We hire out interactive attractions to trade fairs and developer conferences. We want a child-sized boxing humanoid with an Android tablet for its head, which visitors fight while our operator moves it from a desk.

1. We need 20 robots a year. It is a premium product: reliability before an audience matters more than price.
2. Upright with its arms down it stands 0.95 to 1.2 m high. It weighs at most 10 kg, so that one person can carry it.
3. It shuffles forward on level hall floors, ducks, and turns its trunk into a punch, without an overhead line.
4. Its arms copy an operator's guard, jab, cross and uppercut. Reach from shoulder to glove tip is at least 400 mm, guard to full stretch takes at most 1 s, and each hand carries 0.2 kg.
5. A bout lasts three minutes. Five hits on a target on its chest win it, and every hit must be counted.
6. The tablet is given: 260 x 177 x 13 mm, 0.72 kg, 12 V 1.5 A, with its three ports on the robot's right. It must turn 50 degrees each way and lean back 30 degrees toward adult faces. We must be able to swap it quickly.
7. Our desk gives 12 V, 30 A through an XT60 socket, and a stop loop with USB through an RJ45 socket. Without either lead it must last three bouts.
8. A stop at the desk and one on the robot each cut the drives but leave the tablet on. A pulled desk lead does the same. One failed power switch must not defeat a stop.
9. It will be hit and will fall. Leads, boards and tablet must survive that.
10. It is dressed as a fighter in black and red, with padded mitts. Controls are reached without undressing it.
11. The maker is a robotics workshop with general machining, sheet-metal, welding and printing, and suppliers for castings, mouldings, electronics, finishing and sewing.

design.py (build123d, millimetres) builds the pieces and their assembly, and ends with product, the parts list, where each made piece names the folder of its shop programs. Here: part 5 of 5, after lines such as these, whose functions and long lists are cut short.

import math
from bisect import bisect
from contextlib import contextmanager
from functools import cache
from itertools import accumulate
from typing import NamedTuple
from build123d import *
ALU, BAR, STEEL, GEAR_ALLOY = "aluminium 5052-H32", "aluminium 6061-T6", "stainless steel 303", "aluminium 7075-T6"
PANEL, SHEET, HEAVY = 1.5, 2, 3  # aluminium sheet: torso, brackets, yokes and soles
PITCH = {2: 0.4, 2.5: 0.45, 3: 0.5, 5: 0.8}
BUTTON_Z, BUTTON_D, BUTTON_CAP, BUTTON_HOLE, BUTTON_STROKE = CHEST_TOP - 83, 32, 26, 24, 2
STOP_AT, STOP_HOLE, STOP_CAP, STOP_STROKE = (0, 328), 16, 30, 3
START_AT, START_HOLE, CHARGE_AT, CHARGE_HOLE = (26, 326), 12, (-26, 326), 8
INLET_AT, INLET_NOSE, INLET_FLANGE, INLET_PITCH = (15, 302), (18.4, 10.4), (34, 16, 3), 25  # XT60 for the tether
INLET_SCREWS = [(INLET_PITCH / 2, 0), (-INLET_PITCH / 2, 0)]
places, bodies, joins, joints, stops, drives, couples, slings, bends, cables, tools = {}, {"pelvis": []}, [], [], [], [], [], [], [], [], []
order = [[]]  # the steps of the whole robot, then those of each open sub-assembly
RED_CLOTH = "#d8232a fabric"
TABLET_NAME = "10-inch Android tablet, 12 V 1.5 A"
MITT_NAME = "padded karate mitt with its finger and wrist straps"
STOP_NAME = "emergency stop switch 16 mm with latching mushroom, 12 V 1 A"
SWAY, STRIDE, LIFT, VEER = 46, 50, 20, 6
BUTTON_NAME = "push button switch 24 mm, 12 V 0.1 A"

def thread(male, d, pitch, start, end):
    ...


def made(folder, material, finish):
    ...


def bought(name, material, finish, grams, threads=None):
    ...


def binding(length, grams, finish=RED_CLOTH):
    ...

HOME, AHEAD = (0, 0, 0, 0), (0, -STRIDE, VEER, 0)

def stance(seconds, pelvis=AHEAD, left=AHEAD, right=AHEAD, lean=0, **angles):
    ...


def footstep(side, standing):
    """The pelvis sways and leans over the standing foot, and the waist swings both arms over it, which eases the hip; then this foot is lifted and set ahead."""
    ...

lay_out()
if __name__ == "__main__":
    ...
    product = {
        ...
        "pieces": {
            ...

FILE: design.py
            "Upper arm plate": made("upper_arm_plate", ALU, "aluminium"),
            "Elbow holder": made("elbow_holder", ALU, "aluminium"),
            "Elbow bracket": made("elbow_bracket", ALU, "black anodised"),
            "Wrist cheek": made("wrist_cheek", ALU, "aluminium"),
            "Cradle": made("cradle", ALU, "black anodised"),
            "Sole pad": made("sole_pad", "rubber", "black rubber"),
            "Cradle pad": made("cradle_pad", "foam", "black rubber"),
            "Paddle": made("paddle", "PA12", "#e2ded2 plastic"),
            "Tablet hook": made("tablet_hook", "PA12", "black plastic"),
            "Leg guard": made("leg_guard", "PA12", "black plastic"),
            "Fuse cover": made("fuse_cover", "PA12", "black plastic"),
            "Power hub": made("power_hub", "FR4", "green plastic"),
            "Leg board": made("leg_board", "FR4", "green plastic"),
            "Motion board": made("motion_board", "FR4", "green plastic"),
            "Bridge board": made("bridge_board", "FR4", "green plastic"),
            "Jacket back": made("jacket_back", "fabric", "black fabric"),
            "Jacket left yoke": made("jacket_left_yoke", "fabric", "black fabric"),
            "Jacket right yoke": made("jacket_right_yoke", "fabric", "black fabric"),
            "Jacket left side": made("jacket_left_side", "fabric", "black fabric"),
            "Jacket right side": made("jacket_right_side", "fabric", "black fabric"),
            "Jacket left front": made("jacket_left_front", "fabric", "black fabric"),
            "Sleeve left top": made("sleeve_left_top", "fabric", "black fabric"),
            "Sleeve left bottom": made("sleeve_left_bottom", "fabric", "black fabric"),
            "Trousers left front": made("trousers_left_front", "fabric", "black fabric"),
            "Trousers left back": made("trousers_left_back", "fabric", "black fabric"),
            "Jacket right front": made("jacket_right_front", "fabric", "black fabric"),
            "Sleeve right top": made("sleeve_right_top", "fabric", "black fabric"),
            "Sleeve right bottom": made("sleeve_right_bottom", "fabric", "black fabric"),
            "Trousers right front": made("trousers_right_front", "fabric", "black fabric"),
            "Trousers right back": made("trousers_right_back", "fabric", "black fabric"),
            "Skirt left flap": made("skirt_left_flap", "fabric", "black fabric"),
            "Skirt right flap": made("skirt_right_flap", "fabric", "black fabric"),
            "Skirt back": made("skirt_back", "fabric", "black fabric"),
            "Lapel left": binding(370, 3),
            "Cuff left": binding(380, 6),
            "Lapel right": binding(320, 3),
            "Cuff right": binding(380, 6),
            "Collar": binding(220, 2),
            "Flap binding left": binding(130, 1),
            "Flap binding right": binding(130, 1),
            "Pocket welt": binding(75, 0.5, "black fabric"),
            "Sash": bought("cotton sash, 1.2 m", "fabric", RED_CLOTH, 35),
            "Waistband": bought("elastic band, 19 mm", "fabric", "black fabric", 8),
            "Ankle band": bought("elastic band, 10 mm", "fabric", "black fabric", 2),
            "Glove left": bought(MITT_NAME, "leather", "#d8282c plastic", 70),
            "Glove right": bought(MITT_NAME, "leather", "#d8282c plastic", 70),
            "Wrist strap": bought(MITT_NAME, "fabric", "black fabric", 6),
            "Finger strap left": bought(MITT_NAME, "fabric", "black fabric", 2),
            "Finger strap right": bought(MITT_NAME, "fabric", "black fabric", 2),
            "Tablet": bought(TABLET_NAME, "ABS", "#24282e plastic", 640),
            "Screen": {"bought": TABLET_NAME, "finish": "#9dbad6 plastic", "grams": 80},
            "Charge plug": bought("DC plug 12 V 1.5 A, moulded on its lead", "PVC", "black plastic", 3),
            "Micro USB plug": bought("micro-USB plug, moulded on its lead", "PVC", "black plastic", 4),
            "USB plug": bought("USB-A plug, moulded on its lead", "PVC", "black plastic", 6),
            "Button body": bought(BUTTON_NAME, "PC", "#8c1c22 plastic", 7, [thread(True, BUTTON_HOLE, 1.5, (0, 0, -PANEL), (0, 0, -18))]),
            "Button cap": bought(BUTTON_NAME, "PC", "#a82028 plastic", 3),
            "Button nut": bought("panel nut M24 x 1.5", "PA6", "black plastic", 1, [thread(False, BUTTON_HOLE, 1.5, (0, 0, 0), (0, 0, 4))]),
            "Main switch": {"bought": "SWITCH rocker"},
            "Stop body": bought(STOP_NAME, "PC", "yellow plastic", 8, [thread(True, STOP_HOLE, 1, (0, 0, -PANEL), (0, 0, -12))]),
            "Stop cap": bought(STOP_NAME, "PC", "red plastic", 5),
            "Stop nut": bought("panel nut M16 x 1", "PA6", "black plastic", 0.5, [thread(False, STOP_HOLE, 1, (0, 0, 0), (0, 0, 3))]),
            "Start button": bought("snap-in push button switch 12 mm, 12 V 0.1 A", "PC", "green plastic", 2),
            "Charge socket": {"bought": "JACK 5.5x2.1"},
            "Charge nut": bought("panel nut M8 x 1", "steel", "steel", 1, [thread(False, CHARGE_HOLE, 1, (0, 0, 0), (0, 0, 2))]),
            "Tether socket": bought("XT60 panel socket, 12 V 30 A", "PA6", "yellow plastic", 6, [thread(False, 3, PITCH[3], (x, y, -PANEL), (x, y, -PANEL - INLET_FLANGE[2])) for x, y in INLET_SCREWS]),
            "Desk socket": bought("snap-in RJ45 panel socket", "PA6", "black plastic", 4),
            "Handle": bought("webbing grab handle with eyelets, 20 mm, 1 kN", "fabric", "black fabric", 8),
            "Leash": bought("sewn webbing sling, 20 mm, 0.6 m, 1 kN", "fabric", "black fabric", 35),
            "Battery": bought("hard-case lithium-ion battery pack 11.1 V 5 Ah with XT60 socket, 30 A fuse, protection board and thermistor", "ABS", "blue plastic", 360),
            "Battery strap": bought("hook-and-loop strap, 20 mm", "fabric", "black fabric", 3),
            "Inertial sensor": bought("gyro and accelerometer module, 3.3 V 5 mA", "FR4", "blue plastic", 3),
            "Bus plug": bought("keyed three-pin plug, 3 mm pitch, 5 A", "PA6", "white plastic", 0.5),
            "Supply plug": bought("XT60 power plug, 12 V 30 A", "PA6", "yellow plastic", 4),
            "Pack plug": bought("XT60 power plug, 12 V 30 A", "PA6", "yellow plastic", 4),
            "Desk plug": bought("latching RJ45 plug for stop loop and USB", "PA6", "grey plastic", 4),
            "Loop plug": bought("RJ45 loopback plug", "PA6", "red plastic", 4),
            "Grommet": bought("cable grommet 16 x 20", "rubber", "black rubber", 1.2),
            "Pelvis edge grommet": bought("edge grommet strip for 3 mm sheet, 91 mm", "rubber", "black rubber", 0.6),
            "Floor edge grommet": bought("edge grommet strip for 3 mm sheet, 120 mm", "rubber", "black rubber", 0.8),
            "Back edge grommet": bought("adhesive-lined edge grommet strip for 1.5 mm sheet, 61 mm", "rubber", "black rubber", 0.8),
            "Harness clip": bought("nylon P-clip cable clamp 10 mm", "PA6", "black plastic", 0.5),
            "Tether clip": bought("nylon P-clip cable clamp 6.4 mm", "PA6", "black plastic", 0.4),
            "Press nut M3": {"bought": "CLINCH M3"},
            "Standoff M3x8": {"bought": "STANDOFF M3x8"},
            "Stud M3x10": {"bought": "STUD M3x10"},
            "Nut M3": {"bought": "ISO4032 M3"},
            "Dowel": {"bought": "ISO2338 3x8"},
            "Flange screw M3x8": bought("flanged button head screw ISO 7380-2 M3x8", "steel", "steel", 0.7, [thread(True, 3, PITCH[3], (0, 0, 0), (0, 0, -8))]),
            "Sunk screw M2x6": {"bought": "ISO10642 M2x6"},
            "Sunk screw M2x12": {"bought": "ISO10642 M2x12"},
            "Sunk screw M2.5x6": {"bought": "ISO10642 M2.5x6"},
            "Sunk screw M2.5x8": {"bought": "ISO10642 M2.5x8"},
            "Sunk screw M2.5x16": {"bought": "ISO10642 M2.5x16"},
            "Sunk screw M2.5x20": {"bought": "ISO10642 M2.5x20"},
            "Sunk screw M3x10": {"bought": "ISO10642 M3x10"},
            "Sunk screw M3x16": {"bought": "ISO10642 M3x16"},
            "Screw M2x10": {"bought": "ISO4762 M2x10"},
            "Screw M2.5x6": {"bought": "ISO7380 M2.5x6"},
            "Screw M2.5x8": {"bought": "ISO7380 M2.5x8"},
            "Screw M2.5x12": {"bought": "ISO7380 M2.5x12"},
            "Screw M3x6": {"bought": "ISO7380 M3x6"},
            "Screw M3x8": {"bought": "ISO7380 M3x8"},
            "Screw M2.5x35": {"bought": "ISO4762 M2.5x35"},
            "Screw M5x8": {"bought": "ISO7380 M5x8"},
        },
        "bodies": bodies,
        "joins": joins,
        "joints": joints,
        "stops": stops,
        "drives": drives,
        "couples": couples,
        "slings": slings,
        "bends": bends,
        "tools": tools,
        "balances": True,
        "tolerances": {"together": [["Hip yoke", "Hip yoke arm"]]},  # the dowels' holes are drilled and reamed with the arms screwed on
        "beside": ["Supply plug-2", "Desk plug-2", "Loop plug-1", "Leash-1"],  # the tether's far ends, the plug for running without it, and the coiled leash
        # Rails. Supply: 12 V 30 A by the red and black tether, which plugs into the back, and 11.1 V from the pack, which has its own 30 A fuse.
        #   Two ideal diodes on the hub join them, so either takes over without a gap; one 30 A blade fuse behind the diodes limits what both give together.
        #   The pack is charged in place, 12.6 V 2 A, through the socket in the back and a 3 A fuse. All the hub's fuses are changed through the cover in the back.
        # Servo rail: 12 V 30 A behind two breaks in series, the relay K1 and a pair of MOSFETs; either alone cuts the drives. Both are fed through the main switch,
        #   the desk's stop button on the pale lead and the stop button on the back. A pale lead that is out or cut opens that loop and stops the robot;
        #   to run without it, the operator puts the red loop plug in its place. Both breaks close only at the start button, and then hold themselves.
        #   A red lamp shows K1 closed and a green one the rail live: red alight after a stop is a welded K1.
        #   Each servo has its driver and encoder inside, and no brake: a stop lets the robot sink on its gearing, and it crouches before it is switched off.
        #   It works without an overhead line; in bouts and trials a minder holds the leash, which is looped through the handle and rises backward at 30 degrees or more from upright, clear of the head.
        #   The motion board sets the servos' current limits so that they sum to 30 A, and to 20 A a leg; a step with a punch draws about 10 A.
        #   Each leg's feed (two 2.5 mm2 cores, XT60 plugs) has a 20 A blade fuse on the hub, which bears the leg's stall current of 26.4 A for the seconds until its servos cut out.
        #   No servo lead (plus, ground, bus) carries more than 5 A at stall, and each has a 5 A fuse in a holder:
        #   from each leg board: hip roll, hip pitch, upper knee, lower knee, ankle pitch, ankle roll, 4.4 A each;
        #   from the hub: waist, each shoulder pitch and each shoulder roll, 4.1 A each; each arm's twist, elbow, wrist turn and wrist bend, 5 A; both hip yaws, 2.8 A; neck pan and tilt, 2.8 A.
        # Logic rail: 12 V 3 A behind the main switch, still live after a stop: tablet (charge lead, 1.5 A) and motion board (5 V and 3.3 V, 0.1 A).
        # Motion board: servo bus (lead to the hub), hit button (two wires), inertial sensor (four cores), bridge board (three cores).
        # Bridge board: 5 V 0.1 A from the tablet's USB lead; it passes the micro-USB lead on to the desk socket, whose stop loop runs straight to the hub.
        "cables": cables,
        "order": order[0],
        "show": [
            *footstep("left", HOME),
            stance(0.9, (0, -STRIDE / 2, VEER / 2, 0), right=HOME, waist=-20, neck_pan=15,  # left jab
                   left_shoulder_pitch=6, left_shoulder_roll=-10, left_arm_twist=45, left_elbow=-85, left_wrist_turn=45, left_wrist_bend=10),
            *footstep("right", AHEAD),
            stance(0.9, waist=25, neck_pan=-25, neck_tilt=10,  # right cross
                   right_shoulder_pitch=-3, right_shoulder_roll=-12, right_arm_twist=55, right_elbow=-92, right_wrist_turn=45, right_wrist_bend=10),
            stance(0.6, (*AHEAD[:3], -20), waist=12, neck_pan=-10, left_shoulder_pitch=-22, left_elbow=-20),  # ducks, and drops the left
            stance(0.6, waist=-24, neck_pan=18, left_shoulder_pitch=18, left_elbow=-15, left_wrist_turn=-70, left_wrist_bend=25, right_shoulder_pitch=-20),  # uppercut
            stance(0.5, neck_tilt=-12, hit_button=BUTTON_STROKE, left_shoulder_roll=12, right_shoulder_roll=12, left_arm_twist=-20, right_arm_twist=-10),  # takes a hit
            stance(0.4),
        ],
        "spec": {"grams": 8000, "volts": 12},
    }
